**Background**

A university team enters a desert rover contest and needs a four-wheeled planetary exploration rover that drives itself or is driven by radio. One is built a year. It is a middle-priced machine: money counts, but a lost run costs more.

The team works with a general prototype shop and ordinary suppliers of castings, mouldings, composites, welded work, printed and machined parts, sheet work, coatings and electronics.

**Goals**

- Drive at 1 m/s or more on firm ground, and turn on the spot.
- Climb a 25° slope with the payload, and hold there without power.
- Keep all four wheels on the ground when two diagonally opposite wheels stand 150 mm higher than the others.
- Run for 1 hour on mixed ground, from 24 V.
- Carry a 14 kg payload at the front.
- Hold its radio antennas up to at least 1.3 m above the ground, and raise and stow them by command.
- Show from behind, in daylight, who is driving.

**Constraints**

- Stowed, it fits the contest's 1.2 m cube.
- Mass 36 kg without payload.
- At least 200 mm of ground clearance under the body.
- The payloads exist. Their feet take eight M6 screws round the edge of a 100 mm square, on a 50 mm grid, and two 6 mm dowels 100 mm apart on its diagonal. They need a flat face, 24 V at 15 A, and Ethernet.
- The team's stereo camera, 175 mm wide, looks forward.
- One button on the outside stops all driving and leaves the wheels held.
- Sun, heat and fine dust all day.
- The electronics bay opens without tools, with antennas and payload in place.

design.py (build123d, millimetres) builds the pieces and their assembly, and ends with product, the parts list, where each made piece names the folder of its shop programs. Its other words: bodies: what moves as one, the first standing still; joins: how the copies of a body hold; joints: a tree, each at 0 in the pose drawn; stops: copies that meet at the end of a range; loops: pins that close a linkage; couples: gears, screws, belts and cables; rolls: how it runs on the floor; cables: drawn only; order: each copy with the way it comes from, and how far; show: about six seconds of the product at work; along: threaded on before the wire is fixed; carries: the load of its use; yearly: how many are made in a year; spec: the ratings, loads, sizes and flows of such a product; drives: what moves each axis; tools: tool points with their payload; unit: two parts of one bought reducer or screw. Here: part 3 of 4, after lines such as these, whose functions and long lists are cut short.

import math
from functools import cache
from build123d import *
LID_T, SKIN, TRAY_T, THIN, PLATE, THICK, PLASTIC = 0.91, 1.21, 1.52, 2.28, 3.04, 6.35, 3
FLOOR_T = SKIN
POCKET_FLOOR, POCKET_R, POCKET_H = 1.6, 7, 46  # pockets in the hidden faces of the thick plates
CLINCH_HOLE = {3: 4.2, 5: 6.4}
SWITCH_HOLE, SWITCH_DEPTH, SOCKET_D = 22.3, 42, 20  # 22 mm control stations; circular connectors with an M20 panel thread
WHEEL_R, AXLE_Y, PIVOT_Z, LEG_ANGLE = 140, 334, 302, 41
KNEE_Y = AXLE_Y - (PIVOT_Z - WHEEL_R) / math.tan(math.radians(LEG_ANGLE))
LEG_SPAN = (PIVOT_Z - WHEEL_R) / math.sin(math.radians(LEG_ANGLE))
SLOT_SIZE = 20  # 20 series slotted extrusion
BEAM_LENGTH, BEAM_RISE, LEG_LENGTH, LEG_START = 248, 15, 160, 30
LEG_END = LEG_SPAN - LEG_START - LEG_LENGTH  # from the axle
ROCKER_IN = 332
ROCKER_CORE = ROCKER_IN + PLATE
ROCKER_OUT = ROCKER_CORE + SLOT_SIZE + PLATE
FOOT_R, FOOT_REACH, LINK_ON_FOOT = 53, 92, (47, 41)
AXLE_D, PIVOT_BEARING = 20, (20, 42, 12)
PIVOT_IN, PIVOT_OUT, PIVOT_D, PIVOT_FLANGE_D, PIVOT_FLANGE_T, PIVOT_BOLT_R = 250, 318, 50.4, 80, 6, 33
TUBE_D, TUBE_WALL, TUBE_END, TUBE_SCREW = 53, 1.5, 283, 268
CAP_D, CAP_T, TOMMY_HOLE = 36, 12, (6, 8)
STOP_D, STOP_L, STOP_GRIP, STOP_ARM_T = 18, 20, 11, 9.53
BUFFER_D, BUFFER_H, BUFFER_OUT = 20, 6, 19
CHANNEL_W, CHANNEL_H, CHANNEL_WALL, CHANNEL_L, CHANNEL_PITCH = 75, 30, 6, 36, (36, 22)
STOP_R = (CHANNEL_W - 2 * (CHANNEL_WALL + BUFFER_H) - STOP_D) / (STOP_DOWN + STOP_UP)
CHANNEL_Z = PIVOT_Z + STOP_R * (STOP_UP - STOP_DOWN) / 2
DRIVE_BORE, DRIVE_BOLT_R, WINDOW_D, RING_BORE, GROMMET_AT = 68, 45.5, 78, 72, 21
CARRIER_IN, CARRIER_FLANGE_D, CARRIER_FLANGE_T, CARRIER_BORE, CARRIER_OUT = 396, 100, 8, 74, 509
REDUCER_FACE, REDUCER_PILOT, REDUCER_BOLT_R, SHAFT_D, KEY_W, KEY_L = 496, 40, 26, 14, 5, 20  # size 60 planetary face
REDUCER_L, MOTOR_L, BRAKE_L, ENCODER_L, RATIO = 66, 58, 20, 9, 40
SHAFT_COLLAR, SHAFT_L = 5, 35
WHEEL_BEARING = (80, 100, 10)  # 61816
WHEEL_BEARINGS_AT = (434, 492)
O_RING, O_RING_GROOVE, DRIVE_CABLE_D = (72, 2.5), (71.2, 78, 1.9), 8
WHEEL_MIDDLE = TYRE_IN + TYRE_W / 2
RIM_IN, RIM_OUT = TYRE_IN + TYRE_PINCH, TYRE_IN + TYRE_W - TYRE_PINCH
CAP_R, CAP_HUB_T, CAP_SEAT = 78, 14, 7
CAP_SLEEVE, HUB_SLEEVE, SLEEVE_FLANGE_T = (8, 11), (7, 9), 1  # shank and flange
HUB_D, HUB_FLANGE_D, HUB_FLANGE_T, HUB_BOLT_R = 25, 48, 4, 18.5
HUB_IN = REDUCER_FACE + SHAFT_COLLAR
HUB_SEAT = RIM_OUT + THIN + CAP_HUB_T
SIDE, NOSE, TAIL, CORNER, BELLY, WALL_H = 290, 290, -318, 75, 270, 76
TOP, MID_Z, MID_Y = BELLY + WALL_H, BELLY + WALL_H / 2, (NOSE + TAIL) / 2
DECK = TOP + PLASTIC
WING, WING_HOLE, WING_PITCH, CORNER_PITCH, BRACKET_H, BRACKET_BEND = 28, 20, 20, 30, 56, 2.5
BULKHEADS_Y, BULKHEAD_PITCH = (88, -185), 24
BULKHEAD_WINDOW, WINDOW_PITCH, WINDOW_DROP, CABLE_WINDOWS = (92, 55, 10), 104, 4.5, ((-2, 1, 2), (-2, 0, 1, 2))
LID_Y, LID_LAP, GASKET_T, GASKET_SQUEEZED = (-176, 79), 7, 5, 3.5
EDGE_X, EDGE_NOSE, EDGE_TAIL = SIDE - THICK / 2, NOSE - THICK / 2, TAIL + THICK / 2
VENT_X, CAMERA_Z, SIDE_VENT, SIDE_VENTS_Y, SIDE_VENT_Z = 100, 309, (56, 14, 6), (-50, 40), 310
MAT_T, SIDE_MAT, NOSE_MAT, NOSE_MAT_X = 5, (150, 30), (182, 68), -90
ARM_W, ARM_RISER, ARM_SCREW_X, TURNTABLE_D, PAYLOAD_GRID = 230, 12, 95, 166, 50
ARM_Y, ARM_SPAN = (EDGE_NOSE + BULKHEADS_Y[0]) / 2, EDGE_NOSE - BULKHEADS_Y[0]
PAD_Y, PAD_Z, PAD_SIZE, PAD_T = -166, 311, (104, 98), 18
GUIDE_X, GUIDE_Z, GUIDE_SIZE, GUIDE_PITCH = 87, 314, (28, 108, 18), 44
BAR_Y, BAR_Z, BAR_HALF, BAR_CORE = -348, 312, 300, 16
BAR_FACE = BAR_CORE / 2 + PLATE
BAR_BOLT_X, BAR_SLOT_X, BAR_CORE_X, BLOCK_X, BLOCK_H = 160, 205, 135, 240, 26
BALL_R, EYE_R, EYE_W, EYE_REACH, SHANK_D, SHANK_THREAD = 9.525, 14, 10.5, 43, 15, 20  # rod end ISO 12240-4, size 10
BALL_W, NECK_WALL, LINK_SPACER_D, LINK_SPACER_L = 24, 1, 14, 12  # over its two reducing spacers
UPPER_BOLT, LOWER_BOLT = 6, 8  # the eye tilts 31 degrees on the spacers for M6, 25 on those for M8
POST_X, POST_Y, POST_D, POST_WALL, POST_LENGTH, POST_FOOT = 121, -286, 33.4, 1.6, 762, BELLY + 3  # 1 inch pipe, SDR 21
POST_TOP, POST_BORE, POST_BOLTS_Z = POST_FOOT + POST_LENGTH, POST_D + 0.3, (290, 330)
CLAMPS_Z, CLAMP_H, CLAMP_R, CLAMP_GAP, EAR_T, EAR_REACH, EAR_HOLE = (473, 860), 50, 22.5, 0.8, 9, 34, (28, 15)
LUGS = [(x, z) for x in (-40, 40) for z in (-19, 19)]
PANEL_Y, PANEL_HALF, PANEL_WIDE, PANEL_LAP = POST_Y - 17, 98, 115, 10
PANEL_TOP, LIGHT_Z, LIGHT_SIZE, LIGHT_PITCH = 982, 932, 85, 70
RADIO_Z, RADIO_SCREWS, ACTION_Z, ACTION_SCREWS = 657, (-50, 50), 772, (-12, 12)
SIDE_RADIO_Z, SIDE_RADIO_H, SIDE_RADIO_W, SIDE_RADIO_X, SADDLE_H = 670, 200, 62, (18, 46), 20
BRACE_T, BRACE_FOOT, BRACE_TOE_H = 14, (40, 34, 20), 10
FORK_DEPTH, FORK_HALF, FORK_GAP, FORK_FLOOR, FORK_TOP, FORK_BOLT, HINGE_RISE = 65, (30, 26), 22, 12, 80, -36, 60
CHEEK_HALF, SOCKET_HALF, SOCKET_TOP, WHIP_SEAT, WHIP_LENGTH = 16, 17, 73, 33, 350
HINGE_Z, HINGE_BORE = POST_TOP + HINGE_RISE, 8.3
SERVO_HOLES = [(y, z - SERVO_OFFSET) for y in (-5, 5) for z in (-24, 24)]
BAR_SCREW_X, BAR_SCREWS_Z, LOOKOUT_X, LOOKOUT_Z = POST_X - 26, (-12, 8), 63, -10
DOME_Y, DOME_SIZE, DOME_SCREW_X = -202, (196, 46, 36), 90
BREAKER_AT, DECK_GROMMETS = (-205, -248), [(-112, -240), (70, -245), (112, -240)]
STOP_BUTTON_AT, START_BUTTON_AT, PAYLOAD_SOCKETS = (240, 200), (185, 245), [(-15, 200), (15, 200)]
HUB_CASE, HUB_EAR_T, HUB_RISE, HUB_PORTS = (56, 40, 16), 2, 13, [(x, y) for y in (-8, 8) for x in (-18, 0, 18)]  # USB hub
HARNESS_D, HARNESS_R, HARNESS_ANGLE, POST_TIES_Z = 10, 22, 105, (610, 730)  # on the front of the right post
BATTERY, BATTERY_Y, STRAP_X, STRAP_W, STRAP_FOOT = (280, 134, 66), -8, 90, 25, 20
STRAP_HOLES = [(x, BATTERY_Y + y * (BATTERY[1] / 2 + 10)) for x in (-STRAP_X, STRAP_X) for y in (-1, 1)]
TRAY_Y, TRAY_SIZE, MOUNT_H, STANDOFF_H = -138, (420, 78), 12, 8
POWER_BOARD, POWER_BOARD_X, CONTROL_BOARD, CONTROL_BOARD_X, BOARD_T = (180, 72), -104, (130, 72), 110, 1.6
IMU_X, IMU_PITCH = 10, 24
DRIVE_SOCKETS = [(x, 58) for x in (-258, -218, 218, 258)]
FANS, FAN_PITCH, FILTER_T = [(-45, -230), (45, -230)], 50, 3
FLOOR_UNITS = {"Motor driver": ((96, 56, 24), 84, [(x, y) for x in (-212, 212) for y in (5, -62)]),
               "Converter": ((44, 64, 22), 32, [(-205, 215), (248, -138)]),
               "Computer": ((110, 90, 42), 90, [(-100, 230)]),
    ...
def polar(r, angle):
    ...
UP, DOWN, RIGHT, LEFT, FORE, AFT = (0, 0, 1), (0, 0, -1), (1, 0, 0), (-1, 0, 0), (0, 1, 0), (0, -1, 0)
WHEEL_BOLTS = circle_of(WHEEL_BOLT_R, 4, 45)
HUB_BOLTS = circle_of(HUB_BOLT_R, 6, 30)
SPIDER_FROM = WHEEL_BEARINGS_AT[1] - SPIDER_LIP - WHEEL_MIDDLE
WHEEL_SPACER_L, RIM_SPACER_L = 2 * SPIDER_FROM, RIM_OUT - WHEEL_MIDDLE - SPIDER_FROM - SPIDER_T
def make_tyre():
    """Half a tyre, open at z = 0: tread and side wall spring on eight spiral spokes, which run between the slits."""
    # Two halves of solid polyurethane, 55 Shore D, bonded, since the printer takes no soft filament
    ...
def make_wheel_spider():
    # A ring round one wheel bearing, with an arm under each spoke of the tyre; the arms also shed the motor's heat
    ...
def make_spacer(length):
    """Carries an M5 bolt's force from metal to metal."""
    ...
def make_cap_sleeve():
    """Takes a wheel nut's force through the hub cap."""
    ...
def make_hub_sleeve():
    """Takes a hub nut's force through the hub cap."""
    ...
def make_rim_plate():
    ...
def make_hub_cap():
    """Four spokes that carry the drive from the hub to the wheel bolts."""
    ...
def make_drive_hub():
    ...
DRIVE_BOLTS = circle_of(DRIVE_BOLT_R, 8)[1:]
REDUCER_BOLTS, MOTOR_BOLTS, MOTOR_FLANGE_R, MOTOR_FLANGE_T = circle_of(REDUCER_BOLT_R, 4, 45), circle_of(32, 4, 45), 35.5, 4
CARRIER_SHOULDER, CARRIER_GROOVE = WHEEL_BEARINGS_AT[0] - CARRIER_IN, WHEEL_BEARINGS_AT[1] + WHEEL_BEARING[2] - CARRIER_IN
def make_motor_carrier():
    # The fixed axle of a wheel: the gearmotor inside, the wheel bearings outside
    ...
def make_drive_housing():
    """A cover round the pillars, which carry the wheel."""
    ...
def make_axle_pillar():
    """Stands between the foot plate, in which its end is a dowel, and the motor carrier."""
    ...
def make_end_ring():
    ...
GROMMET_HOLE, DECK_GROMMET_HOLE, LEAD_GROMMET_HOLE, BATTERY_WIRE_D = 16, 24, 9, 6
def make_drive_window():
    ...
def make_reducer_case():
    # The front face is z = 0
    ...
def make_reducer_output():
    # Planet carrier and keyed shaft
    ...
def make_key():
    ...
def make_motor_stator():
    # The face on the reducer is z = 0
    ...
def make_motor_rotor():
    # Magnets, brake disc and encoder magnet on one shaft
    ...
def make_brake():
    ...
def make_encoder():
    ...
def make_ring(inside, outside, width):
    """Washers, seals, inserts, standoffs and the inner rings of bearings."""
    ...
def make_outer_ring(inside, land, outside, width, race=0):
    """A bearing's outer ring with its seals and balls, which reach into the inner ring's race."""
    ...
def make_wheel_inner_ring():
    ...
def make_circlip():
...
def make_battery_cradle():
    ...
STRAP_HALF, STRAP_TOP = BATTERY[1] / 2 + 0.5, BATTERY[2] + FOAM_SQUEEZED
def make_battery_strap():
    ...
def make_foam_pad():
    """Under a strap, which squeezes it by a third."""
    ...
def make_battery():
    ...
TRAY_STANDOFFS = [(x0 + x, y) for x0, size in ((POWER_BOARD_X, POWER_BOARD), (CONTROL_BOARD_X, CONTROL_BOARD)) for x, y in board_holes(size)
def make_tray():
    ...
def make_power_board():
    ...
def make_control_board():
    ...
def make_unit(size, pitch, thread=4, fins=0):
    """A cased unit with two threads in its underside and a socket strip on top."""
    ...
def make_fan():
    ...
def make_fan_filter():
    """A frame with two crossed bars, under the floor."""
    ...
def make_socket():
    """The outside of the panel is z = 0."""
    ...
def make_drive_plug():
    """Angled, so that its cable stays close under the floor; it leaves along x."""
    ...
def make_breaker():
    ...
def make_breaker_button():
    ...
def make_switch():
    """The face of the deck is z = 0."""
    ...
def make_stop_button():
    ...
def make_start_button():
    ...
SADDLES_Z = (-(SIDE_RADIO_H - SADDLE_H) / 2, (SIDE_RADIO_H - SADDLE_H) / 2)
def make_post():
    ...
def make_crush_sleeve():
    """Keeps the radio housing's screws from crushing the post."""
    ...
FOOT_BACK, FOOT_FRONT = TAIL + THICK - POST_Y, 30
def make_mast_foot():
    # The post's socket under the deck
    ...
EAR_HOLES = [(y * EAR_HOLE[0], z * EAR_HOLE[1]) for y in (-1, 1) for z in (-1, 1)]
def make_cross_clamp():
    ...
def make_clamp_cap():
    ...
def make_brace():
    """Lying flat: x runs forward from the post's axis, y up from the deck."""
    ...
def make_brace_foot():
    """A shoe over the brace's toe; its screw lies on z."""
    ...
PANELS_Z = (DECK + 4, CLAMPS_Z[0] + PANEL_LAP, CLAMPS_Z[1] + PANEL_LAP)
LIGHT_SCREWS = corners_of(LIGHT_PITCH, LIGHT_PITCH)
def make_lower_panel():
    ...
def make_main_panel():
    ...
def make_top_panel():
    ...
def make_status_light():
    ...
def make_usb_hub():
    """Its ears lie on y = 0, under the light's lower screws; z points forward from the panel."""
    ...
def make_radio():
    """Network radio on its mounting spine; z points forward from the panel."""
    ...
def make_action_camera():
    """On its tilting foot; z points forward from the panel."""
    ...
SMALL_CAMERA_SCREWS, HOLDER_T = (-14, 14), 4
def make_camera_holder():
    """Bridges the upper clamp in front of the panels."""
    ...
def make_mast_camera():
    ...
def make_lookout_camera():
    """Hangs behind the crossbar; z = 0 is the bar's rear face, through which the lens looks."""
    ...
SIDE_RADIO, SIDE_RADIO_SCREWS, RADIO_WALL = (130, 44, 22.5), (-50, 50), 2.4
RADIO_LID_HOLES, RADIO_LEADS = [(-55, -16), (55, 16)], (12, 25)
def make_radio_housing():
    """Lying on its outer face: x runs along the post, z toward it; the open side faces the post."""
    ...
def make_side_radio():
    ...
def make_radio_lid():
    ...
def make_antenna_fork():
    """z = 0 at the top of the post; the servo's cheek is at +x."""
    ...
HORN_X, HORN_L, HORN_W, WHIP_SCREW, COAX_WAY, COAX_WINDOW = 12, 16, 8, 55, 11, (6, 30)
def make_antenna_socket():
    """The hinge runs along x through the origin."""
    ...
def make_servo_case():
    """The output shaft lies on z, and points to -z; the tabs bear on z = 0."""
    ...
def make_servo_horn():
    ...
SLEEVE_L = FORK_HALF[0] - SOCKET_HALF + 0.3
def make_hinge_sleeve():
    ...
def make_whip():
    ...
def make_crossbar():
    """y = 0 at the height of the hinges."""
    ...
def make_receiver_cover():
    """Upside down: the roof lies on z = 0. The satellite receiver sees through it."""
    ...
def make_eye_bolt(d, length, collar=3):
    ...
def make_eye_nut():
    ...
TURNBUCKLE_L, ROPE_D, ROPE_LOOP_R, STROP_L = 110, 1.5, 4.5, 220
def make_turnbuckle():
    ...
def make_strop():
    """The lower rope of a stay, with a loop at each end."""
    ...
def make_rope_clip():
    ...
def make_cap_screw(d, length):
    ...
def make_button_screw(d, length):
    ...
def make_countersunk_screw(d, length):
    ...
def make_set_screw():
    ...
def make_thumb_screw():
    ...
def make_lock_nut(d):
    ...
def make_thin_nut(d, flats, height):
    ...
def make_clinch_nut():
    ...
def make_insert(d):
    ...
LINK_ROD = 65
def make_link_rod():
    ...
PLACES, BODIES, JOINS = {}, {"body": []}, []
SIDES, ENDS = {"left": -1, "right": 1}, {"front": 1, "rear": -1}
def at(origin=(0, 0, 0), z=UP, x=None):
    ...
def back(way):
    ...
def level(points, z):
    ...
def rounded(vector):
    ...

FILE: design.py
class Stage:
    """A stage of the assembly. Places and ways are given in its frame."""

    def __init__(self, body="body", frame=Location(), steps=None):
        self.body, self.frame, self.steps = body, frame, [] if steps is None else steps

    def within(self, frame, body=None):
        return Stage(body or self.body, frame, self.steps)

    def point(self, point):
        return rounded((self.frame * Location(point)).position)

    def way(self, way):
        return rounded((self.frame * Location(way)).position - self.frame.position)

    def copy(self, piece, place, body=None):
        PLACES.setdefault(piece, []).append(self.frame * place)
        name = f"{piece}-{len(PLACES[piece])}"
        BODIES.setdefault(body or self.body, []).append(name)
        return name

    def step(self, names, way=None, travel=60, **words):
        self.steps.append({"put": names, **({"from": self.way(way), "travel": travel} if way else {}), **words})

    def put(self, piece, places, way=None, travel=60, join=None, body=None, **words):
        names = [self.copy(piece, place, body) for place in (places if isinstance(places, list) else [places])]
        self.step(names, way, travel, **words)
        JOINS.extend([name, *join] for name in names if join)
        return names if isinstance(places, list) else names[0]

    def fit(self, piece, points, way, travel=None, join=None):
        """Screws, nuts and inserts, which come from the side that they face."""
        length = float(piece.rpartition("x")[2]) if piece[-1].isdigit() and "x" in piece else 20
        return self.put(piece, [at(p, way) for p in points], way, travel or length + 2, join)

    def bolt(self, d, length, points, way, grip, kind="Screw"):
        """Screws through a stack of that grip, and their lock nuts."""
        self.fit(f"{kind} M{d}x{length}", points, way)
        return self.fit(f"Lock nut M{d}", [Vector(p) - Vector(way) * grip for p in points], back(way), length - grip + 2)

    def take(self, name, stage, way=None, travel=200):
        self.steps.append({"group": name, "steps": stage.steps})
        self.step(["@" + name], way, travel)

    def bearing(self, piece, place, way, travel, inner_body, outer_body):
        rings = [self.copy(f"{piece} inner ring", place, inner_body), self.copy(f"{piece} outer ring", place, outer_body)]
        self.step(rings, way, travel)
        return rings


def wheel_frame(s, e):
    """z runs outward along the axle from the centre plane, x up the leg."""
    c, n = polar(1, LEG_ANGLE)
    return at((0, e * AXLE_Y, WHEEL_R), (s, 0, 0), (0, -e * c, n))


def beside(s, station, thickness, y, z, e=1):
    """Places a flat piece upright, from that station outward on side s, its x toward the end e."""
    return at((s * (station + (thickness if s != e else 0)), y, z), (e, 0, 0), (0, e, 0))


def knee_points(s, e, points, station):
    return [(s * station, e * (KNEE_Y + x), PIVOT_Z + y) for x, y in points]


# ---- frame

def build_frame(stage):
    stage.put("Floor", at((0, 0, BELLY - FLOOR_T)))
    stage.fit("Clinch nut M5", level(STRAP_HOLES, BELLY - FLOOR_T), DOWN, 10, ("Floor-1", "press"))
    for piece, y in zip(("Front bulkhead", "Rear bulkhead", "Front wall"), (*BULKHEADS_Y, EDGE_NOSE)):
        stage.put(piece, at((0, y + THICK / 2, MID_Z), AFT, RIGHT), UP, 100)
    stage.put("Rear wall", at((0, TAIL, MID_Z), FORE, LEFT), UP, 100)
    for piece, y, windows in zip(("Front bulkhead-1", "Rear bulkhead-1"), BULKHEADS_Y, CABLE_WINDOWS):
        stage.put("Edge trim", [at((WINDOW_PITCH * k, y + THICK / 2, MID_Z - WINDOW_DROP), AFT, RIGHT) for k in windows], AFT, 12, (piece, "snap"))
    walls = {s: stage.put(piece, at((s * SIDE, MID_Y, MID_Z), (-s, 0, 0), (0, -s, 0)), UP, 100) for piece, s in zip(("Side wall", "Right side wall"), SIDES.values())}
    stage.fit("Button screw M3x10", level(FLOOR_SCREWS, BELLY - FLOOR_T), DOWN)
    for s in SIDES.values():
        stop = stage.within(at((s * SIDE, BULKHEADS_Y[0], CHANNEL_Z), (0, s, 0), UP))
        stop.put("Stop channel", at(), FORE)
        for piece, points in (("Button screw M4x25", CHANNEL_BULKHEAD_SCREWS), ("Button screw M5x12", CHANNEL_SCREWS)):
            stop.fit(piece, [(x, CHANNEL_WALL, z) for x, z in points], FORE)
        for way in (RIGHT, LEFT):
            stop.put("Buffer", at((way[0] * (CHANNEL_WALL - CHANNEL_W / 2), BUFFER_OUT, 0), way), path=[stop.way((8 * way[0], 0, 0)), stop.way((0, 40, 0))])
        for e, y in ((1, NOSE), (-1, TAIL)):
            corner = stage.within(at((s * (SIDE - CORNER / 2), y - e * CORNER / 2, MID_Z), (-s, -e, 0), (e, -s, 0)))
            corner.put("Corner bracket", at((0, 0, THICK)), corner_up(corner), 100)
            (dx, dz), half = polar(1, 45), BRACKET_MIDDLE / 2
            for k in (-1, 1):
                way = (-k * dz, 0, dx)
                corner.fit("Button screw M4x8", [Vector(k * (half + WING_HOLE * dx), z * WING_PITCH / 2, THICK + WING_HOLE * dz) + Vector(way) * THIN for z in (-1, 1)], way)
            corner.put("Corner wall", at(), DOWN, 40)
            bolts = [(0, k * CORNER_PITCH / 2) for k in (-1, 1)]
            for piece, z, way in (("Button screw M5x20", THICK + THIN, UP), ("Washer M5", 0, DOWN), ("Lock nut M5", -1, DOWN)):
                corner.fit(piece, level(bolts, z), way)
        stage.put("Side vent mat", beside(s, SIDE - POCKET_FLOOR - MAT_T, MAT_T, sum(SIDE_VENTS_Y) / 2, SIDE_VENT_Z), (-s, 0, 0), 20, (walls[s], "glue"))
        stage.put("Side pad", beside(s, SIDE, PAD_T, PAD_Y, PAD_Z), (s, 0, 0))
        stage.put("Wear plate", beside(s, SIDE + PAD_T, PLATE, PAD_Y, PAD_Z), (s, 0, 0))
        stage.fit("Button screw M4x40", [(s * (SIDE + PAD_T + PLATE), PAD_Y + y, PAD_Z + z) for y, z in PAD_HOLES], (s, 0, 0))
        stage.put("Bar guide", at((s * GUIDE_X, TAIL, GUIDE_Z), AFT, RIGHT), AFT)
        stage.fit("Screw M4x16", [(s * GUIDE_X, TAIL - 10, MID_Z + z * GUIDE_PITCH / 2) for z in (-1, 1)], AFT, 30)
        foot = Stage(frame=at((s * POST_X, POST_Y, BELLY)))
        name = foot.put("Mast foot", at())
        foot.fit("Insert M5", [(0, FOOT_FRONT, z - BELLY) for z in POST_BOLTS_Z], FORE, 12, (name, "press"))
        stage.take(f"mast foot {s:+}", foot, UP, 100)
    stage.fit("Tapping screw 3.5x13", level(FOOT_SCREWS, BELLY - FLOOR_T), DOWN)
    stage.put("Bar pin", at((0, TAIL, BAR_Z), AFT), AFT)
    stage.fit("Lock nut M10", [(0, TAIL + THICK, BAR_Z)], FORE)
    stage.put("Nose vent mat", at((NOSE_MAT_X, NOSE - THICK, MID_Z), AFT, RIGHT), AFT, 20, ("Front wall-1", "glue"))
    nose = stage.within(at((VENT_X, NOSE, CAMERA_Z), FORE, LEFT))
    nose.put("Stereo camera", at(), UP)
    nose.fit("Button screw M4x12", [(x, 0, -THICK) for x in NOSE_CAMERA_SCREWS], DOWN)
    nose.put("Camera frame", at(), UP)
    nose.fit("Tapping screw 3.5x16", level(NOSE_FRAME_SCREWS, -THICK), DOWN)


def corner_up(corner):
    return (0, corner.way(FORE)[2], 0)


def build_pivots(stage):
    stage.put("Cross tube", at((0, KNEE_Y, PIVOT_Z), RIGHT, FORE), UP, 100)
    for side, s in SIDES.items():
        rocker, frame = f"{side} rocker", at((s * PIVOT_IN, KNEE_Y, PIVOT_Z), (s, 0, 0), (0, s, 0))
        pivot = Stage(frame=frame)
        housing = pivot.put("Pivot housing", at())
        outer = pivot.bearing("Pivot bearing", at((0, 0, PIVOT_L - PIVOT_W)), UP, 20, rocker, "body")
        pivot.put("Stub axle", at(), UP, 100, body=rocker)
        pivot.put("Bearing spacer", at((0, 0, PIVOT_W)), DOWN, 80, body=rocker)
        inner = pivot.bearing("Pivot bearing", at(), DOWN, 40, rocker, "body")
        pivot.put("Thin nut M20", at(z=DOWN), DOWN, 20, body=rocker)
        JOINS.extend([rings[1], housing, "press"] for rings in (outer, inner))
        stage.take(f"{side} pivot", pivot, (s, 0, 0), 100)
        stage.within(frame).fit("Screw M6x12", level(PIVOT_BOLTS, PIVOT_FLANGE + PIVOT_FLANGE_T), UP)
        stage.fit("Button screw M4x8", [(s * TUBE_SCREW, KNEE_Y, PIVOT_Z + TUBE_D / 2)], UP)


# ---- electronics

def build_bay(stage):
    under = BELLY - FLOOR_T
    stage.fit("Drive socket", level(DRIVE_SOCKETS, under), DOWN)
    stage.fit("Socket nut", level(DRIVE_SOCKETS, BELLY), UP)
    for piece, (_, _, places) in FLOOR_UNITS.items():
        stage.put(piece, [at((x, y, BELLY)) for x, y in places], UP, 100)
    stage.put("Fan", [at((x, y, BELLY)) for x, y in FANS], UP, 100)
    stage.fit("Button screw M4x8", level(UNIT_SCREWS, under), DOWN)
    stage.fit("Fan filter", level(FANS, under), DOWN)
    stage.fit("Button screw M4x12", level(FAN_SCREWS, under - FILTER_T), DOWN)
    stage.put("Rubber mount", [at(p) for p in level(MOUNT_SCREWS, BELLY)], UP, 100)
    stage.fit("Button screw M4x6", level(MOUNT_SCREWS, under), DOWN)
    tray = Stage(frame=at((0, TRAY_Y, BELLY + MOUNT_H)))
    name = tray.put("Tray", at())
    tray.put("Standoff", [at(p) for p in level(TRAY_STANDOFFS, 0)], DOWN, 12, (name, "press"))
    tray.put("Inertial unit", at((IMU_X, 0, TRAY_T)), UP)
    tray.fit("Button screw M3x8", [(IMU_X + k * IMU_PITCH / 2, 0, 0) for k in (-1, 1)], DOWN)
    tray.put("Power board", at((POWER_BOARD_X, 0, STANDOFF_H)), UP)
    tray.put("Control board", at((CONTROL_BOARD_X, 0, STANDOFF_H)), UP)
    tray.fit("Button screw M3x8", level(TRAY_STANDOFFS, STANDOFF_H + BOARD_T), UP)
    stage.take("electronics tray", tray, UP, 100)
    stage.fit("Button screw M4x6", level(MOUNT_SCREWS, BELLY + MOUNT_H + TRAY_T), UP)
    stage.put("Battery cradle", at((0, BATTERY_Y, BELLY)), UP, 100)
    stage.put("Battery", at((0, BATTERY_Y, BELLY + SKIN)), UP, 100)
    for x in (-STRAP_X, STRAP_X):
        strap = Stage(frame=at((x, BATTERY_Y, BELLY + SKIN), UP, FORE))
        name = strap.put("Battery strap", at())
        strap.put("Foam pad", at((0, 0, STRAP_TOP)), DOWN, 80, (name, "glue"))
        stage.take(f"battery strap {x:+}", strap, UP, 100)
    stage.fit("Screw M5x8", level(STRAP_HOLES, BELLY + 2 * SKIN), UP, 80)

def build_decks(stage):
    deck = Stage()
    name = deck.put("Front deck", at((0, 0, TOP)))
    deck.put("Deck insert", [at(p) for p in level(FRONT_INSERTS, TOP)], DOWN, 10, (name, "press"))
    for kind, place in (("Stop", STOP_BUTTON_AT), ("Start", START_BUTTON_AT)):
        deck.step([deck.copy(f"{kind} switch", at((*place, DECK))), deck.copy(f"{kind} button", at((*place, DECK + 14)))], UP)
        deck.fit("Switch nut", [(*place, TOP)], DOWN, 50)
    for piece, place in zip(("Payload power socket", "Payload data socket"), PAYLOAD_SOCKETS):
        deck.fit(piece, [(*place, DECK)], UP)
        deck.put("Socket nut", at((*place, TOP), DOWN, FORE), DOWN, 20)
    stage.take("front deck", deck, UP, 80)
    stage.fit("Button screw M3x10", level(FRONT_DECK_SCREWS, DECK), UP)
    stage.put("Arm riser", [at((x, ARM_Y, DECK)) for x in (-ARM_SCREW_X, ARM_SCREW_X)], UP)
    stage.put("Riser sleeve", [at(p) for p in level(ARM_SCREWS, TOP)], UP, 30)
    arm = Stage(frame=at((0, ARM_Y, DECK + ARM_RISER)))
    arm.put("Arm plate", at())
    arm.put("Payload flange", at((0, 0, PLATE)), UP)
    arm.bolt(6, 20, level(TURNTABLE_BOLTS, PLATE + THICK - HEAD_SUNK), UP, PLATE + THICK - HEAD_SUNK, "Countersunk screw")
    stage.take("arm plate", arm, UP, 40)
    stage.fit("Button screw M4x25", level(ARM_SCREWS, DECK + ARM_RISER + PLATE), UP)
    deck = Stage()
    name = deck.put("Rear deck", at((0, 0, TOP)))
    deck.put("Deck insert", [at(p) for p in level(REAR_INSERTS, TOP)], DOWN, 10, (name, "press"))
    for piece, points in (("Deck grommet", DECK_GROMMETS), ("Lead grommet", LEAD_GROMMETS)):
        deck.put(piece, [at(p) for p in level(points, TOP)], UP, 12, (name, "snap"))
    deck.step([deck.copy("Breaker", at((*BREAKER_AT, DECK))), deck.copy("Breaker button", at((*BREAKER_AT, DECK + 30)))], UP)
    deck.bolt(4, 16, [(BREAKER_AT[0] + k * BREAKER_PITCH / 2, BREAKER_AT[1], DECK + 7) for k in (-1, 1)], UP, 7 + PLASTIC)
    deck.put("Satellite receiver", at((0, DOME_Y - 3, DECK)), UP)
    deck.fit("Button screw M3x8", [(k * GNSS_PITCH / 2, DOME_Y - 3, TOP) for k in (-1, 1)], DOWN)
    stage.take("rear deck", deck, UP, 80)
    stage.fit("Button screw M3x10", level(REAR_DECK_SCREWS, DECK), UP)
    stage.put("Eye bolt M4", [at(p, UP, FORE) for p in level(STAY_EYES, DECK)], UP, 15)
    stage.put("Receiver cover", at((0, DOME_Y, DECK + DOME_SIZE[2]), DOWN, LEFT), UP)
    stage.fit("Screw M3x45", level(DOME_SCREWS, DECK + DOME_SIZE[2]), UP)


# ---- wheels and rockers

def build_drive(frame, rocker, name):
    wheel, rotor, face, motor = f"{name} wheel", f"{name} rotor", at((0, 0, REDUCER_FACE)), REDUCER_FACE - REDUCER_L
    drive, gearmotor = Stage(rocker, frame), Stage(rocker, frame)
    output, sun = drive.copy("Reducer output", face, wheel), drive.copy("Sun pinion", at((0, 0, motor + 6)), rotor)
    gearmotor.step([drive.copy("Reducer case", face), output, sun])
    shaft = drive.copy("Motor rotor", at((0, 0, motor)), rotor)
    gearmotor.step([drive.copy("Motor stator", at((0, 0, motor))), shaft, drive.copy("Brake", at((0, 0, motor - MOTOR_L))), drive.copy("Encoder", at((0, 0, motor - MOTOR_L - BRAKE_L)))], DOWN, 30)
    JOINS.append([sun, shaft, "glue"])  # retaining compound
    gearmotor.fit("Screw M3x10", level(MOTOR_BOLTS, motor - MOTOR_FLANGE_T), DOWN)
    carrier = drive.put("Motor carrier", at((0, 0, CARRIER_IN)))
    drive.take(f"{name} gearmotor", gearmotor, DOWN, 150)
    drive.fit("Button screw M5x20", level(REDUCER_BOLTS, CARRIER_OUT), UP, 40)
    drive.put("Shaft seal", at((0, 0, HUB_IN)), UP, 40, (carrier, "press"))
    drive.put("Key", at((SHAFT_D / 2 - 3, 0, REDUCER_FACE + SHAFT_L - KEY_L / 2 - 2), RIGHT, UP), RIGHT, 10, (output, "press"), wheel)
    drive.put("Drive housing", at((0, 0, ROCKER_OUT)), DOWN, 100)
    drive.put("Axle pillar", [at(p) for p in level(DRIVE_BOLTS, ROCKER_OUT)], DOWN, 45)
    return drive


def build_wheel(stage, name, cap_piece):
    body = f"{name} wheel"
    wheel = Stage(body, stage.frame)
    spiders = [wheel.put("Wheel spider", at((0, 0, WHEEL_MIDDLE - SPIDER_FROM), DOWN, RIGHT))]
    wheel.put("Wheel spacer", [at(p) for p in level(WHEEL_BOLTS, WHEEL_MIDDLE - SPIDER_FROM)], UP, 20)
    spiders += [wheel.put("Wheel spider", at((0, 0, WHEEL_MIDDLE + SPIDER_FROM), UP, RIGHT), UP, 20)]
    for station, way, spider in zip(WHEEL_BEARINGS_AT, (DOWN, UP), spiders):
        JOINS.append([wheel.bearing("Wheel bearing", at((0, 0, station)), way, 20, stage.body, body)[1], spider, "press"])
    half = wheel.put("Tyre", at((0, 0, WHEEL_MIDDLE), DOWN, RIGHT), DOWN, 45)
    wheel.put("Tyre", at((0, 0, WHEEL_MIDDLE), UP, RIGHT), UP, 45, (half, "glue"))  # polyurethane cement on tread and spokes
    wheel.put("Rim spacer", [at(p) for p in level(WHEEL_BOLTS, RIM_IN)], DOWN, 20)
    wheel.put("Rim plate", at((0, 0, RIM_IN - THIN)), DOWN, 20)
    wheel.fit("Screw M5x120", level(WHEEL_BOLTS, RIM_IN - THIN), DOWN)
    stage.take(body, wheel, UP, 130)
    stage.put("Circlip", at((0, 0, CARRIER_IN + CARRIER_GROOVE)), UP, 35, (f"Motor carrier-{len(PLACES['Motor carrier'])}", "snap"))
    stage = stage.within(stage.frame, body)
    stage.put("Rim spacer", [at(p) for p in level(WHEEL_BOLTS, RIM_OUT - RIM_SPACER_L)], UP, 40)
    stage.put("Rim plate", at((0, 0, RIM_OUT)), UP, 20)
    cap = Stage(body, stage.frame)
    spokes = cap.put(cap_piece, at((0, 0, RIM_OUT + THIN)))
    cap.fit("Cap sleeve", level(WHEEL_BOLTS, RIM_OUT + THIN), UP, join=(spokes, "press"))
    cap.fit("Hub sleeve", level(HUB_BOLTS, HUB_SEAT), DOWN, join=(spokes, "press"))
    cap.put("Drive hub", at((0, 0, HUB_IN)), UP, 40)
    cap.bolt(4, 25, level(HUB_BOLTS, HUB_SEAT + HUB_FLANGE_T), UP, HUB_FLANGE_T + CAP_HUB_T)
    stage.take(f"{name} hub cap", cap, UP, 40)
    stage.fit("Lock nut M5", level(WHEEL_BOLTS, RIM_OUT + THIN + CAP_SEAT + SLEEVE_FLANGE_T), UP)
    stage.put("Hub washer", at((0, 0, HUB_SEAT + HUB_FLANGE_T)), UP, 10)
    stage.fit("Screw M5x20", [(0, 0, HUB_SEAT + HUB_FLANGE_T + 2)], UP)


TIES_Y, LEG_TIE = (-48, 44), 115


def build_rocker(side, s):
    body, out = f"{side} rocker", (s, 0, 0)
    rocker, middle, grip = Stage(body), ROCKER_CORE + SLOT_SIZE / 2, ROCKER_OUT - ROCKER_IN
    rocker.put("Pivot core", beside(s, ROCKER_CORE, SLOT_SIZE, KNEE_Y, PIVOT_Z))
    rocker.fit("Knee sleeve", knee_points(s, 1, [(0, 0)], ROCKER_CORE), out, 30)
    beams = rocker.put("Beam", [at((s * middle, -BEAM_LENGTH / 2, PIVOT_Z + z), RIGHT, FORE) for z in (-BEAM_RISE, BEAM_RISE)], out, 30)
    rocker.put("Knee core", beside(s, ROCKER_CORE, SLOT_SIZE, -KNEE_Y, PIVOT_Z, -1), out, 30)
    for end, e in ENDS.items():
        foot, plate = rocker.within(wheel_frame(s, e)), "Pivot plate" if e > 0 else "Knee plate"
        leg = foot.put("Leg", at((LEG_END, 0, middle)), UP, 30)
        rocker.put(plate, beside(s, ROCKER_IN, PLATE, e * KNEE_Y, PIVOT_Z, e), back(out), 30)
        rocker.put(plate, beside(s, ROCKER_OUT - PLATE, PLATE, e * KNEE_Y, PIVOT_Z, e), out, 30)
        if e > 0:
            rocker.bolt(5, 35, knee_points(s, e, KNEE_LEG_BOLTS + CORE_BOLTS, ROCKER_OUT), out, grip)
        else:
            rocker.bolt(5, 35, knee_points(s, e, KNEE_BOLTS + [(0, 0)], ROCKER_IN), back(out), grip)
        foot.put("Foot core", at((0, 0, ROCKER_CORE)), UP, 30)
        foot.put("Foot sleeve", [at(p) for p in level(DRIVE_BOLTS, ROCKER_CORE)], UP, 30)
        if e < 0:
            foot.put("Link sleeve", at((LINK_ON_FOOT[0], s * LINK_ON_FOOT[1], ROCKER_CORE)), UP, 30)
        foot.put("Foot plate", at((0, 0, ROCKER_IN)), DOWN, 30)
        foot.put("Foot plate", at((0, 0, ROCKER_OUT - PLATE)), UP, 30)
        foot.bolt(5, 35, level(FOOT_BOLTS, ROCKER_IN), DOWN, grip)
        foot.put("Leg tie", at((LEG_SPAN - LEG_TIE, 0, middle), RIGHT, (0, -s * e, 0)), join=(leg, "tie"), in_place="tied")
    rocker.put("Beam tie", [at((s * middle, y, PIVOT_Z - BEAM_RISE), FORE, UP) for y in TIES_Y], join=(beams[0], "tie"), in_place="tied")
    rocker.put("Stop arm", beside(s, ROCKER_IN - STOP_ARM_T, STOP_ARM_T, KNEE_Y, PIVOT_Z), back(out), 30)
    rocker.fit("Screw M5x35", knee_points(s, 1, BEAM_BOLTS, ROCKER_OUT), out)
    rocker.fit("Stop pin", knee_points(s, 1, [(-STOP_R, 0)], ROCKER_IN - STOP_ARM_T), back(out))
    rocker.fit("Screw M8x20", knee_points(s, 1, [(-STOP_R, 0)], ROCKER_IN - STOP_ARM_T - STOP_GRIP), back(out), 35)
    for end, e in ENDS.items():
        name, foot = f"{end} {side}", rocker.within(wheel_frame(s, e))
        foot.take(f"{name} drive", build_drive(foot.frame, body, name), UP, 80)  # its flat joints are bedded in sealant, which is not drawn
        foot.put("O-ring", at((0, 0, ROCKER_CORE + O_RING_GROOVE[2] - O_RING[1] / 2)), DOWN, 20)
        window = Stage(body, foot.frame * Location((0, 0, ROCKER_IN)))
        pane = window.put("Drive window", at())
        window.put("Grommet", at((GROMMET_AT, 0, 0)), DOWN, 12, (pane, "snap"))
        foot.take(f"{name} window", window, DOWN, 20)
        foot.put("End ring", at((0, 0, ROCKER_IN - THICK)), DOWN, 20)
        foot.fit("Screw M5x80", level(DRIVE_BOLTS, ROCKER_IN - THICK), DOWN)
        build_wheel(foot, name, "Black hub cap" if name == "rear left" else "Hub cap")
    return rocker


# ---- differential

def link_ends(s):
    """Centres of a link's upper and lower ball."""
    lower = Stage(frame=wheel_frame(s, -1)).point((LINK_ON_FOOT[0], s * LINK_ON_FOOT[1], ROCKER_IN - SLOT_SIZE - BALL_W / 2))
    return Vector(s * (BAR_HALF + LINK_SPACER_L + BALL_W / 2), BAR_Y, BAR_Z), Vector(*lower)


def build_differential(stage):
    bar = Stage("bar", at((0, BAR_Y, BAR_Z), AFT, RIGHT))
    plate = bar.put("Bar plate", at((0, 0, -BAR_FACE)))
    hub = bar.put("Bar hub", at(), UP, 30, (plate, "press"))
    for piece in ("Bar core", "Bar end"):
        bar.put(piece, [at((0, 0, -BAR_CORE / 2), UP, x) for x in (LEFT, RIGHT)], UP, 30)
    bar.put("Bar plate", at((0, 0, BAR_CORE / 2)), UP, 30, (hub, "press"))
    bar.bolt(4, 30, level(BAR_HOLES, BAR_FACE), UP, 2 * BAR_FACE)
    bar.bolt(5, 30, [(x, 0, BAR_FACE) for x in (-BAR_BOLT_X, BAR_BOLT_X)], UP, 2 * BAR_FACE, "Button screw")
    for way in (UP, DOWN):
        bar.fit("Bush", [(0, 0, way[2] * BAR_FACE)], way, join=(hub, "press"))
    stage.take("differential bar", bar, AFT, 70)
    stage.fit("Pivot cap", [(0, TAIL - BAR_PIN_SHOULDER, BAR_Z)], AFT, 30)
    stage.fit("Lock nut M10", [(0, TAIL - BAR_PIN_SHOULDER - CAP_T, BAR_Z)], AFT)
    for side, s in SIDES.items():
        upper, lower = link_ends(s)
        along = (upper - lower).normalized()
        across = Vector(RIGHT) - along * along.X
        link = Stage(f"{side} link")
        link.put("Link rod", at((upper + lower) / 2 + along * LINK_ROD / 2, along))
        for piece, centre, way, holder in (("Upper rod end", upper, along, "bar"), ("Rod end", lower, -along, f"{side} rocker")):
            link.put("Jam nut", at(centre - way * EYE_REACH, -way), way, 25)
            link.step([link.copy(piece, at(centre, across, -way)), link.copy(f"{piece} ball", at(centre, RIGHT), holder)], way, 25)
        stage.take(f"{side} link", link, AFT, 100)
        stage.within(Location(), "bar").put("Link spacer", at((s * BAR_HALF, BAR_Y, BAR_Z), (s, 0, 0)), AFT, 30)
        stage.within(Location(), "bar").fit(f"Screw M{UPPER_BOLT}x50", [upper + Vector(s * BALL_W / 2, 0, 0)], (s, 0, 0))
        foot = stage.within(Location(), f"{side} rocker")
        foot.put("Link sleeve", at(lower + Vector(s * BALL_W / 2, 0, 0), (s, 0, 0)), AFT, 30)
        foot.bolt(LOWER_BOLT, 90, [lower - Vector(s * BALL_W / 2, 0, 0)], (-s, 0, 0), BALL_W + SLOT_SIZE + ROCKER_OUT - ROCKER_IN)


# ---- mast

def build_antenna(side, s):
    fork, body = Stage(frame=at((s * POST_X, POST_Y, POST_TOP), UP, (s, 0, 0))), f"{side} antenna"
    fork.put("Antenna fork", at())
    hinge = fork.within(at((s * POST_X, POST_Y, HINGE_Z)), body)
    socket = hinge.put("Antenna socket", at(z=UP, x=(s, 0, 0)), UP, 60)
    hinge.fit("Insert M4", [(0, s * 16, WHIP_SCREW)], (0, s, 0), 12, (socket, "press"))
    servo = at((FORK_HALF[0], 0, HINGE_RISE), RIGHT, FORE)
    fork.step([fork.copy("Servo", servo), fork.copy("Servo horn", servo, body)], RIGHT, 30)
    fork.fit("Tapping screw 2.9x9.5", [(FORK_HALF[0] + 2.5, y, HINGE_RISE + z) for y, z in SERVO_HOLES], RIGHT, 35)
    hinge.fit("Hinge sleeve", [(-s * SOCKET_HALF, 0, 0)], (-s, 0, 0))
    hinge.fit("Screw M3x50", [(-s * (SOCKET_HALF + SLEEVE_L + 2), 0, 0)], (-s, 0, 0))
    hinge.put("Whip", at((0, 0, WHIP_SEAT)), UP)
    hinge.fit("Set screw", [(0, s * 15.5, WHIP_SCREW)], (0, s, 0))
    return fork


def build_mast():
    mast, split = Stage(), POST_X - CLAMP_GAP
    for k, z in enumerate(CLAMPS_Z):
        clamp = Stage(frame=at((0, POST_Y, z)))
        name = clamp.put("Cross clamp", at())
        for s in SIDES.values():
            clamp.fit("Insert M4", [(s * split, y, h) for y, h in EAR_HOLES], (s, 0, 0), 12, (name, "press"))
        if k == 0:
            mast.take("lower clamp", clamp)
            mast.put("Main panel", at((0, PANEL_Y, PANELS_Z[1]), AFT, RIGHT), UP, 30)
            mast.put("Post", at((-POST_X, POST_Y, POST_FOOT)), LEFT)
            mast.put("Post", at((POST_X, POST_Y, POST_FOOT)), RIGHT)
        else:
            mast.take("upper clamp", clamp, UP, 220)
        for s in SIDES.values():
            mast.put("Clamp cap", at((s * POST_X, POST_Y, z), (0, 0, s), (s, 0, 0)), (s, 0, 0))
            ears = [(s * BRACE_X, POST_Y + y, z + h) for y, h in EAR_HOLES]
            mast.fit("Screw M4x20", ears if k else ears[:2], (s, 0, 0))
            if k == 0:
                mast.put("Brace", beside(s, BRACE_X, BRACE_T, POST_Y, DECK), (s, 0, 0))
                mast.fit("Screw M4x35", [(s * (BRACE_X + BRACE_T), y, h) for _, y, h in ears[2:]], (s, 0, 0))
    mast.put("Post tie", [at((POST_X, POST_Y, z)) for z in POST_TIES_Z], join=("Post-2", "tie"), in_place="tied")
    for side, s in SIDES.items():
        radio = Stage(frame=at((s * (POST_X + SIDE_RADIO_X[1]), POST_Y, SIDE_RADIO_Z), (-s, 0, 0), (0, 0, s)))
        name = radio.put("Radio housing", at())
        radio.fit("Insert M4", [(x, 0, SIDE_RADIO_X[1] - 17) for x in SADDLES_Z], UP, 30, (name, "press"))
        radio.put("Side radio", at((0, 0, RADIO_WALL)), UP)
        radio.fit("Button screw M3x8", [(x, 0, 0) for x in SIDE_RADIO_SCREWS], DOWN)
        radio.put("Radio lid", at((0, 0, RADIO_WALL + SIDE_RADIO[2])), UP)
        radio.fit("Button screw M3x8", level(RADIO_LID_HOLES, RADIO_WALL + SIDE_RADIO[2] + PLASTIC), UP)
        mast.put("Crush sleeve", [at((s * (POST_X - POST_D / 2), POST_Y, SIDE_RADIO_Z + z), (s, 0, 0)) for z in SADDLES_Z], (s, 0, 0), 40)
        mast.take(f"{side} radio", radio, (s, 0, 0), 40)
        mast.fit("Screw M4x45", [(s * (POST_X - POST_D / 2), POST_Y, SIDE_RADIO_Z + z) for z in SADDLES_Z], (-s, 0, 0))
    rear = PANEL_Y - PLASTIC
    mast.put("Lower panel", at((0, PANEL_Y, PANELS_Z[0]), AFT, RIGHT), FORE)
    mast.put("Top panel", at((0, PANEL_Y, PANELS_Z[2]), AFT, RIGHT), FORE)
    lugs = EAR_REACH - (POST_Y - PANEL_Y)
    mast.bolt(4, 25, [(x, POST_Y - EAR_REACH, CLAMPS_Z[0] + z) for x, z in LUGS], AFT, lugs, "Button screw")
    holder = Stage(frame=at((0, PANEL_Y, CLAMPS_Z[1]), FORE, LEFT))
    holder.put("Camera holder", at())
    holder.put("Mast camera", at((0, 0, HOLDER_T)), UP)
    holder.fit("Button screw M3x10", [(x, 0, 0) for x in SMALL_CAMERA_SCREWS], DOWN)
    mast.take("mast camera", holder, FORE, 60)
    mast.bolt(4, 30, [(x, POST_Y - EAR_REACH, CLAMPS_Z[1] + z) for x, z in LUGS], AFT, lugs + HOLDER_T, "Button screw")
    mast.put("Network radio", at((0, PANEL_Y, RADIO_Z), FORE, LEFT), FORE)
    mast.put("Action camera", at((0, PANEL_Y, ACTION_Z), FORE, LEFT), FORE, 80)
    mast.fit("Button screw M4x8", [(0, rear, RADIO_Z + z) for z in RADIO_SCREWS] + [(x, rear, ACTION_Z) for x in ACTION_SCREWS], AFT)
    mast.put("Status light", at((0, rear, LIGHT_Z), AFT, RIGHT), AFT)
    mast.fit("Button screw M3x8", [(x, PANEL_Y, LIGHT_Z + z) for x, z in LIGHT_SCREWS if z > 0], FORE)
    mast.put("USB hub", at((0, PANEL_Y, LIGHT_Z - LIGHT_PITCH / 2), FORE, LEFT), FORE)
    mast.fit("Button screw M3x10", [(x, PANEL_Y + HUB_EAR_T, LIGHT_Z + z) for x, z in LIGHT_SCREWS if z < 0], FORE)
    for side, s in SIDES.items():
        mast.take(f"{side} antenna", build_antenna(side, s), UP, 80)
        mast.put("Eye bolt M5", at((s * POST_X, POST_Y - FORK_HALF[1], POST_TOP + FORK_BOLT), AFT, UP), AFT, 65)
        mast.put("Eye nut", at((s * POST_X, POST_Y + FORK_HALF[1], POST_TOP + FORK_BOLT), FORE, UP), FORE, 15)
    top = Stage(frame=at((0, POST_Y + CHEEK_HALF, HINGE_Z), FORE, LEFT))
    top.put("Crossbar", at())
    top.put("Lookout camera", [at((x, LOOKOUT_Z, 0)) for x in (-LOOKOUT_X, LOOKOUT_X)], DOWN, 20)
    top.fit("Button screw M3x8", [(k * LOOKOUT_X + x, LOOKOUT_Z, THIN) for k in (-1, 1) for x in SMALL_CAMERA_SCREWS], UP)
    mast.take("crossbar", top, FORE, 60)
    mast.within(top.frame).fit("Tapping screw 2.9x9.5", [(k * BAR_SCREW_X, z, THIN) for k in (-1, 1) for z in BAR_SCREWS_Z], UP)
    return mast


def stay_lines():
    """For each stay: its eye at the top of the post, the top of its eye on the deck, and how far up the rope clip sits."""
    top = POST_TOP + FORK_BOLT - 4
    tops = ((POST_Y + FORK_HALF[1] + 17, 175), (POST_Y - FORK_HALF[1] - 22, 190))
    stays = []
    for k, (x, y) in enumerate(STAY_EYES):
        head, eye = Vector(math.copysign(POST_X, x), tops[k % 2][0], top), Vector(x, y, DECK + 9)
        stays.append((head, eye + Vector(0, head.Y - y, top - eye.Z).normalized() * 6, tops[k % 2][1]))
    return stays


BUCKLE_FROM = STROP_L + 3  # along a stay, from the deck's eye


def build_rover():
    rover = Stage()
    build_frame(rover)
    build_pivots(rover)
    build_bay(rover)
    build_decks(rover)
    for side, s in SIDES.items():
        rover.take(f"{side} rocker", build_rocker(side, s), (s, 0, 0), 120)
        outside = rover.within(Location(), f"{side} rocker")
        outside.fit("Pivot cap", [(s * ROCKER_OUT, KNEE_Y, PIVOT_Z)], (s, 0, 0), 35)
        outside.fit("Lock nut M10", [(s * (ROCKER_OUT + CAP_T), KNEE_Y, PIVOT_Z)], (s, 0, 0))
    rover.take("mast", build_mast(), UP, 100)
    rover.fit("Button screw M5x60", [(x, TAIL, z) for x in (-POST_X, POST_X) for z in POST_BOLTS_Z], AFT)
    rover.put("Brace foot", [at(p) for p in level(BRACE_SCREWS, DECK)], FORE, 40)
    rover.fit("Screw M4x30", level(BRACE_SCREWS, DECK + BRACE_FOOT[2]), UP)
    rover.put("Drive plug", [at((x, y, BELLY - FLOOR_T), DOWN, way) for (x, y), way in zip(DRIVE_SOCKETS, (FORE, AFT, AFT, FORE))], DOWN, 20)
    build_differential(rover)
    for k, (top, foot, clip) in enumerate(stay_lines(), 1):
        along = (top - foot).normalized()
        place = lambda distance: at(foot + along * distance, along, Vector(RIGHT) - along * along.X)
        buckle, clip = rover.put("Turnbuckle", place(BUCKLE_FROM), AFT, 30), rover.put("Rope clip", place(clip), AFT, 30)
        strop = rover.put("Strop", place(1.9), in_place="threaded")
        JOINS.extend([[strop, f"Eye bolt M4-{k}", "tie"], [strop, buckle, "tie"], [clip, strop, "clamp"]])
    lid = Stage(frame=at((0, LID_MIDDLE, LID_Z)))
    name = lid.put("Lid", at())
    lid.put("Lid gasket", at((0, 0, -GASKET_T)), DOWN, 20, (name, "glue"))
    rover.take("lid", lid, UP, 30)
    rover.fit("Thumb screw", level(LID_SCREWS, LID_Z + LID_T), UP)
    return rover.steps


ORDER = build_rover()


def copies(piece, shape):
    return [place * shape for place in PLACES[piece]]


if __name__ == "__main__":
    assembly = Compound(children=[
        *copies("Floor", make_floor()),  # Floor
        *copies("Clinch nut M5", make_clinch_nut()),  # Clinch nut M5
        *copies("Front bulkhead", make_front_bulkhead()),  # Front bulkhead
        *copies("Rear bulkhead", make_rear_bulkhead()),  # Rear bulkhead
        *copies("Front wall", make_front_wall()),  # Front wall
        *copies("Rear wall", make_rear_wall()),  # Rear wall
        *copies("Edge trim", make_edge_trim()),  # Edge trim
        *copies("Side wall", make_side_wall()),  # Side wall
        *copies("Right side wall", make_right_side_wall()),  # Right side wall
        *copies("Side vent mat", make_vent_mat(SIDE_MAT)),  # Side vent mat
        *copies("Nose vent mat", make_vent_mat(NOSE_MAT)),  # Nose vent mat
        *copies("Stop channel", make_stop_channel()),  # Stop channel
        *copies("Buffer", make_buffer()),  # Buffer
        *copies("Corner bracket", make_corner_bracket()),  # Corner bracket
        *copies("Corner wall", make_corner_wall()),  # Corner wall
        *copies("Side pad", make_side_pad()),  # Side pad
        *copies("Wear plate", make_wear_plate()),  # Wear plate
        *copies("Bar guide", make_bar_guide()),  # Bar guide
        *copies("Mast foot", make_mast_foot()),  # Mast foot
        *copies("Insert M5", make_insert(5)),  # Insert M5
        *copies("Bar pin", make_bar_pin()),  # Bar pin
        *copies("Stereo camera", make_stereo_camera()),  # Stereo camera
        *copies("Camera frame", make_camera_frame()),  # Camera frame
        *copies("Cross tube", make_cross_tube()),  # Cross tube
        *copies("Pivot housing", make_pivot_housing()),  # Pivot housing
        *copies("Pivot bearing inner ring", make_ring(AXLE_D, 27, PIVOT_W)),  # Pivot bearing inner ring
        *copies("Pivot bearing outer ring", make_outer_ring(27.1, 36, *PIVOT_BEARING[1:])),  # Pivot bearing outer ring
        *copies("Stub axle", make_stub_axle()),  # Stub axle
        *copies("Bearing spacer", make_bearing_spacer()),  # Bearing spacer
        *copies("Thin nut M20", make_thin_nut(20, 30, 10)),  # Thin nut M20
        *copies("Drive socket", make_socket()),  # Drive socket
        *copies("Socket nut", make_thin_nut(SOCKET_D, 24, 5)),  # Socket nut
        *copies("Drive plug", make_drive_plug()),  # Drive plug
        *copies("Motor driver", make_unit(*FLOOR_UNITS["Motor driver"][:2], fins=9)),  # Motor driver
        *copies("Converter", make_unit(*FLOOR_UNITS["Converter"][:2], fins=3)),  # Converter
        *copies("Computer", make_unit(*FLOOR_UNITS["Computer"][:2], fins=11)),  # Computer
        *copies("Network switch", make_unit(*FLOOR_UNITS["Network switch"][:2])),  # Network switch
        *copies("Contactor", make_unit(*FLOOR_UNITS["Contactor"][:2])),  # Contactor
        *copies("Brake chopper", make_unit(*FLOOR_UNITS["Brake chopper"][:2], fins=7)),  # Brake chopper
        *copies("Main fuse", make_unit(*FLOOR_UNITS["Main fuse"][:2])),  # Main fuse
        *copies("Coil fuse", make_unit(*FLOOR_UNITS["Coil fuse"][:2])),  # Coil fuse
        *copies("Fan", make_fan()),  # Fan
        *copies("Fan filter", make_fan_filter()),  # Fan filter
        *copies("Rubber mount", make_ring(4, 15, MOUNT_H)),  # Rubber mount
        *copies("Tray", make_tray()),  # Tray
        *copies("Standoff", make_ring(3, CLINCH_HOLE[3], STANDOFF_H)),  # Standoff
        *copies("Inertial unit", make_unit((34, 30, 14), IMU_PITCH, 3)),  # Inertial unit
        *copies("Power board", make_power_board()),  # Power board
        *copies("Control board", make_control_board()),  # Control board
        *copies("Battery cradle", make_battery_cradle()),  # Battery cradle
        *copies("Battery", make_battery()),  # Battery
        *copies("Battery strap", make_battery_strap()),  # Battery strap
        *copies("Foam pad", make_foam_pad()),  # Foam pad
        *copies("Front deck", make_front_deck()),  # Front deck
        *copies("Deck insert", make_deck_insert()),  # Deck insert
        *copies("Payload power socket", make_socket()),  # Payload power socket
        *copies("Payload data socket", make_socket()),  # Payload data socket
        *copies("Arm riser", make_arm_riser()),  # Arm riser
        *copies("Riser sleeve", make_riser_sleeve()),  # Riser sleeve
        *copies("Arm plate", make_arm_plate()),  # Arm plate
        *copies("Payload flange", make_payload_flange()),  # Payload flange
        *copies("Rear deck", make_rear_deck()),  # Rear deck
        *copies("Grommet", make_grommet(DRIVE_CABLE_D, GROMMET_HOLE)),  # Grommet
        *copies("Deck grommet", make_grommet(HARNESS_D, DECK_GROMMET_HOLE)),  # Deck grommet
        *copies("Lead grommet", make_grommet(BATTERY_WIRE_D, LEAD_GROMMET_HOLE)),  # Lead grommet
        *copies("Breaker", make_breaker()),  # Breaker
        *copies("Breaker button", make_breaker_button()),  # Breaker button
        *copies("Stop switch", make_switch()),  # Stop switch
        *copies("Stop button", make_stop_button()),  # Stop button
        *copies("Start switch", make_switch()),  # Start switch
        *copies("Start button", make_start_button()),  # Start button
        *copies("Switch nut", make_thin_nut(22, 27, 6)),  # Switch nut
        *copies("Satellite receiver", make_unit((50, 30, 20), GNSS_PITCH, 3)),  # Satellite receiver
        *copies("Eye bolt M4", make_eye_bolt(4, 11)),  # Eye bolt M4
        *copies("Receiver cover", make_receiver_cover()),  # Receiver cover
        *copies("Pivot core", make_pivot_core()),  # Pivot core
        *copies("Knee sleeve", make_knee_sleeve()),  # Knee sleeve
        *copies("Beam", make_beam()),  # Beam
        *copies("Knee core", make_knee_core()),  # Knee core
        *copies("Leg", make_leg()),  # Leg
        *copies("Pivot plate", make_pivot_plate()),  # Pivot plate
        *copies("Foot core", make_foot_core()),  # Foot core
        *copies("Foot sleeve", make_spacer(SLOT_SIZE)),  # Foot sleeve
        *copies("Link sleeve", make_link_spacer(SLOT_SIZE, LOWER_BOLT)),  # Link sleeve
        *copies("Foot plate", make_foot_plate()),  # Foot plate
        *copies("Leg tie", make_cable_tie(2 * SLOT_SIZE)),  # Leg tie
        *copies("Knee plate", make_knee_plate()),  # Knee plate
        *copies("Beam tie", make_cable_tie(SLOT_SIZE)),  # Beam tie
        *copies("Stop arm", make_stop_arm()),  # Stop arm
        *copies("Stop pin", make_stop_pin()),  # Stop pin
        *copies("Reducer output", make_reducer_output()),  # Reducer output
        *copies("Sun pinion", make_ring(8.03, 13, 18)),  # Sun pinion
        *copies("Reducer case", make_reducer_case()),  # Reducer case
        *copies("Motor rotor", make_motor_rotor()),  # Motor rotor
        *copies("Motor stator", make_motor_stator()),  # Motor stator
        *copies("Brake", make_brake()),  # Brake
        *copies("Encoder", make_encoder()),  # Encoder
        *copies("Motor carrier", make_motor_carrier()),  # Motor carrier
        *copies("Shaft seal", make_ring(HUB_D, REDUCER_PILOT, 7)),  # Shaft seal
        *copies("Key", make_key()),  # Key
        *copies("Drive housing", make_drive_housing()),  # Drive housing
        *copies("Axle pillar", make_axle_pillar()),  # Axle pillar
        *copies("O-ring", make_o_ring()),  # O-ring
        *copies("Drive window", make_drive_window()),  # Drive window
        *copies("End ring", make_end_ring()),  # End ring

        *copies("Wheel spider", make_wheel_spider()),  # Wheel spider
        *copies("Wheel spacer", make_spacer(WHEEL_SPACER_L)),  # Wheel spacer
        *copies("Rim spacer", make_spacer(RIM_SPACER_L)),  # Rim spacer
        *copies("Tyre", make_tyre()),  # Tyre
        *copies("Rim plate", make_rim_plate()),  # Rim plate
        *copies("Wheel bearing inner ring", make_wheel_inner_ring()),  # Wheel bearing inner ring
        *copies("Wheel bearing outer ring", make_outer_ring(86.1, 94.5, *WHEEL_BEARING[1:], race=1)),  # Wheel bearing outer ring
        *copies("Circlip", make_circlip()),  # Circlip
        *copies("Hub cap", make_hub_cap()),  # Hub cap
        *copies("Cap sleeve", make_cap_sleeve()),  # Cap sleeve
        *copies("Hub sleeve", make_hub_sleeve()),  # Hub sleeve
        *copies("Drive hub", make_drive_hub()),  # Drive hub
        *copies("Hub washer", make_ring(5.3, 22, 2)),  # Hub washer
        *copies("Black hub cap", make_hub_cap()),  # Black hub cap
        *copies("Pivot cap", make_pivot_cap()),  # Pivot cap
        *copies("Cross clamp", make_cross_clamp()),  # Cross clamp
        *copies("Insert M4", make_insert(4)),  # Insert M4
        *copies("Main panel", make_main_panel()),  # Main panel
        *copies("Post", make_post()),  # Post
        *copies("Clamp cap", make_clamp_cap()),  # Clamp cap
        *copies("Brace", make_brace()),  # Brace
        *copies("Brace foot", make_brace_foot()),  # Brace foot
        *copies("Post tie", make_post_tie()),  # Post tie
        *copies("Radio housing", make_radio_housing()),  # Radio housing
        *copies("Side radio", make_side_radio()),  # Side radio
        *copies("Radio lid", make_radio_lid()),  # Radio lid
        *copies("Crush sleeve", make_crush_sleeve()),  # Crush sleeve
        *copies("Lower panel", make_lower_panel()),  # Lower panel
        *copies("Top panel", make_top_panel()),  # Top panel
        *copies("Camera holder", make_camera_holder()),  # Camera holder
        *copies("Mast camera", make_mast_camera()),  # Mast camera
        *copies("Network radio", make_radio()),  # Network radio
        *copies("Action camera", make_action_camera()),  # Action camera
        *copies("Status light", make_status_light()),  # Status light
        *copies("USB hub", make_usb_hub()),  # USB hub
        *copies("Antenna fork", make_antenna_fork()),  # Antenna fork
        *copies("Antenna socket", make_antenna_socket()),  # Antenna socket
        *copies("Servo", make_servo_case()),  # Servo
        *copies("Servo horn", make_servo_horn()),  # Servo horn
        *copies("Hinge sleeve", make_hinge_sleeve()),  # Hinge sleeve
        *copies("Whip", make_whip()),  # Whip
        *copies("Set screw", make_set_screw()),  # Set screw
        *copies("Eye bolt M5", make_eye_bolt(5, 60, collar=11)),  # Eye bolt M5
        *copies("Eye nut", make_eye_nut()),  # Eye nut
        *copies("Crossbar", make_crossbar()),  # Crossbar
        *copies("Lookout camera", make_lookout_camera()),  # Lookout camera
        *copies("Bar plate", make_bar_plate()),  # Bar plate
        *copies("Bar hub", make_bar_hub()),  # Bar hub
        *copies("Bar core", make_bar_core()),  # Bar core
        *copies("Bar end", make_bar_end()),  # Bar end
        *copies("Bush", make_bush()),  # Bush
        *copies("Link rod", make_link_rod()),  # Link rod
        *copies("Jam nut", make_thin_nut(10, 16, 5)),  # Jam nut
        *copies("Rod end", make_rod_end()),  # Rod end
        *copies("Rod end ball", make_rod_end_ball(LOWER_BOLT)),  # Rod end ball
        *copies("Upper rod end", make_rod_end()),  # Upper rod end
        *copies("Upper rod end ball", make_rod_end_ball(UPPER_BOLT)),  # Upper rod end ball
        *copies("Link spacer", make_link_spacer(LINK_SPACER_L, UPPER_BOLT)),  # Link spacer
        *copies("Turnbuckle", make_turnbuckle()),  # Turnbuckle
        *copies("Rope clip", make_rope_clip()),  # Rope clip
        *copies("Strop", make_strop()),  # Strop
        *copies("Lid", make_lid()),  # Lid
        *copies("Lid gasket", make_lid_gasket()),  # Lid gasket
        *copies("Thumb screw", make_thumb_screw()),  # Thumb screw
        *copies("Button screw M3x8", make_button_screw(3, 8)),  # Button screw M3x8
        *copies("Button screw M3x10", make_button_screw(3, 10)),  # Button screw M3x10
        *copies("Button screw M4x6", make_button_screw(4, 6)),  # Button screw M4x6
        *copies("Button screw M4x8", make_button_screw(4, 8)),  # Button screw M4x8
        *copies("Button screw M4x12", make_button_screw(4, 12)),  # Button screw M4x12
        *copies("Button screw M4x25", make_button_screw(4, 25)),  # Button screw M4x25
        *copies("Button screw M4x30", make_button_screw(4, 30)),  # Button screw M4x30
        *copies("Button screw M4x40", make_button_screw(4, 40)),  # Button screw M4x40
        *copies("Button screw M5x12", make_button_screw(5, 12)),  # Button screw M5x12
        *copies("Button screw M5x20", make_button_screw(5, 20)),  # Button screw M5x20
        *copies("Button screw M5x30", make_button_screw(5, 30)),  # Button screw M5x30
        *copies("Button screw M5x60", make_button_screw(5, 60)),  # Button screw M5x60
        *copies("Countersunk screw M6x20", make_countersunk_screw(6, 20)),  # Countersunk screw M6x20
        *copies("Lock nut M4", make_lock_nut(4)),  # Lock nut M4
        *copies("Lock nut M5", make_lock_nut(5)),  # Lock nut M5
        *copies("Lock nut M6", make_lock_nut(6)),  # Lock nut M6
        *copies("Lock nut M8", make_lock_nut(8)),  # Lock nut M8
        *copies("Lock nut M10", make_lock_nut(10)),  # Lock nut M10
        *copies("Screw M3x10", make_cap_screw(3, 10)),  # Screw M3x10
        *copies("Screw M3x45", make_cap_screw(3, 45)),  # Screw M3x45
        *copies("Screw M3x50", make_cap_screw(3, 50)),  # Screw M3x50
        *copies("Screw M4x16", make_cap_screw(4, 16)),  # Screw M4x16
        *copies("Screw M4x20", make_cap_screw(4, 20)),  # Screw M4x20
        *copies("Screw M4x25", make_cap_screw(4, 25)),  # Screw M4x25
        *copies("Screw M4x30", make_cap_screw(4, 30)),  # Screw M4x30
        *copies("Screw M4x35", make_cap_screw(4, 35)),  # Screw M4x35
        *copies("Screw M4x45", make_cap_screw(4, 45)),  # Screw M4x45
        *copies("Screw M5x8", make_cap_screw(5, 8)),  # Screw M5x8
        *copies("Screw M5x20", make_cap_screw(5, 20)),  # Screw M5x20
        *copies("Screw M5x35", make_cap_screw(5, 35)),  # Screw M5x35
        *copies("Screw M5x80", make_cap_screw(5, 80)),  # Screw M5x80
        *copies("Screw M5x120", make_cap_screw(5, 120)),  # Screw M5x120
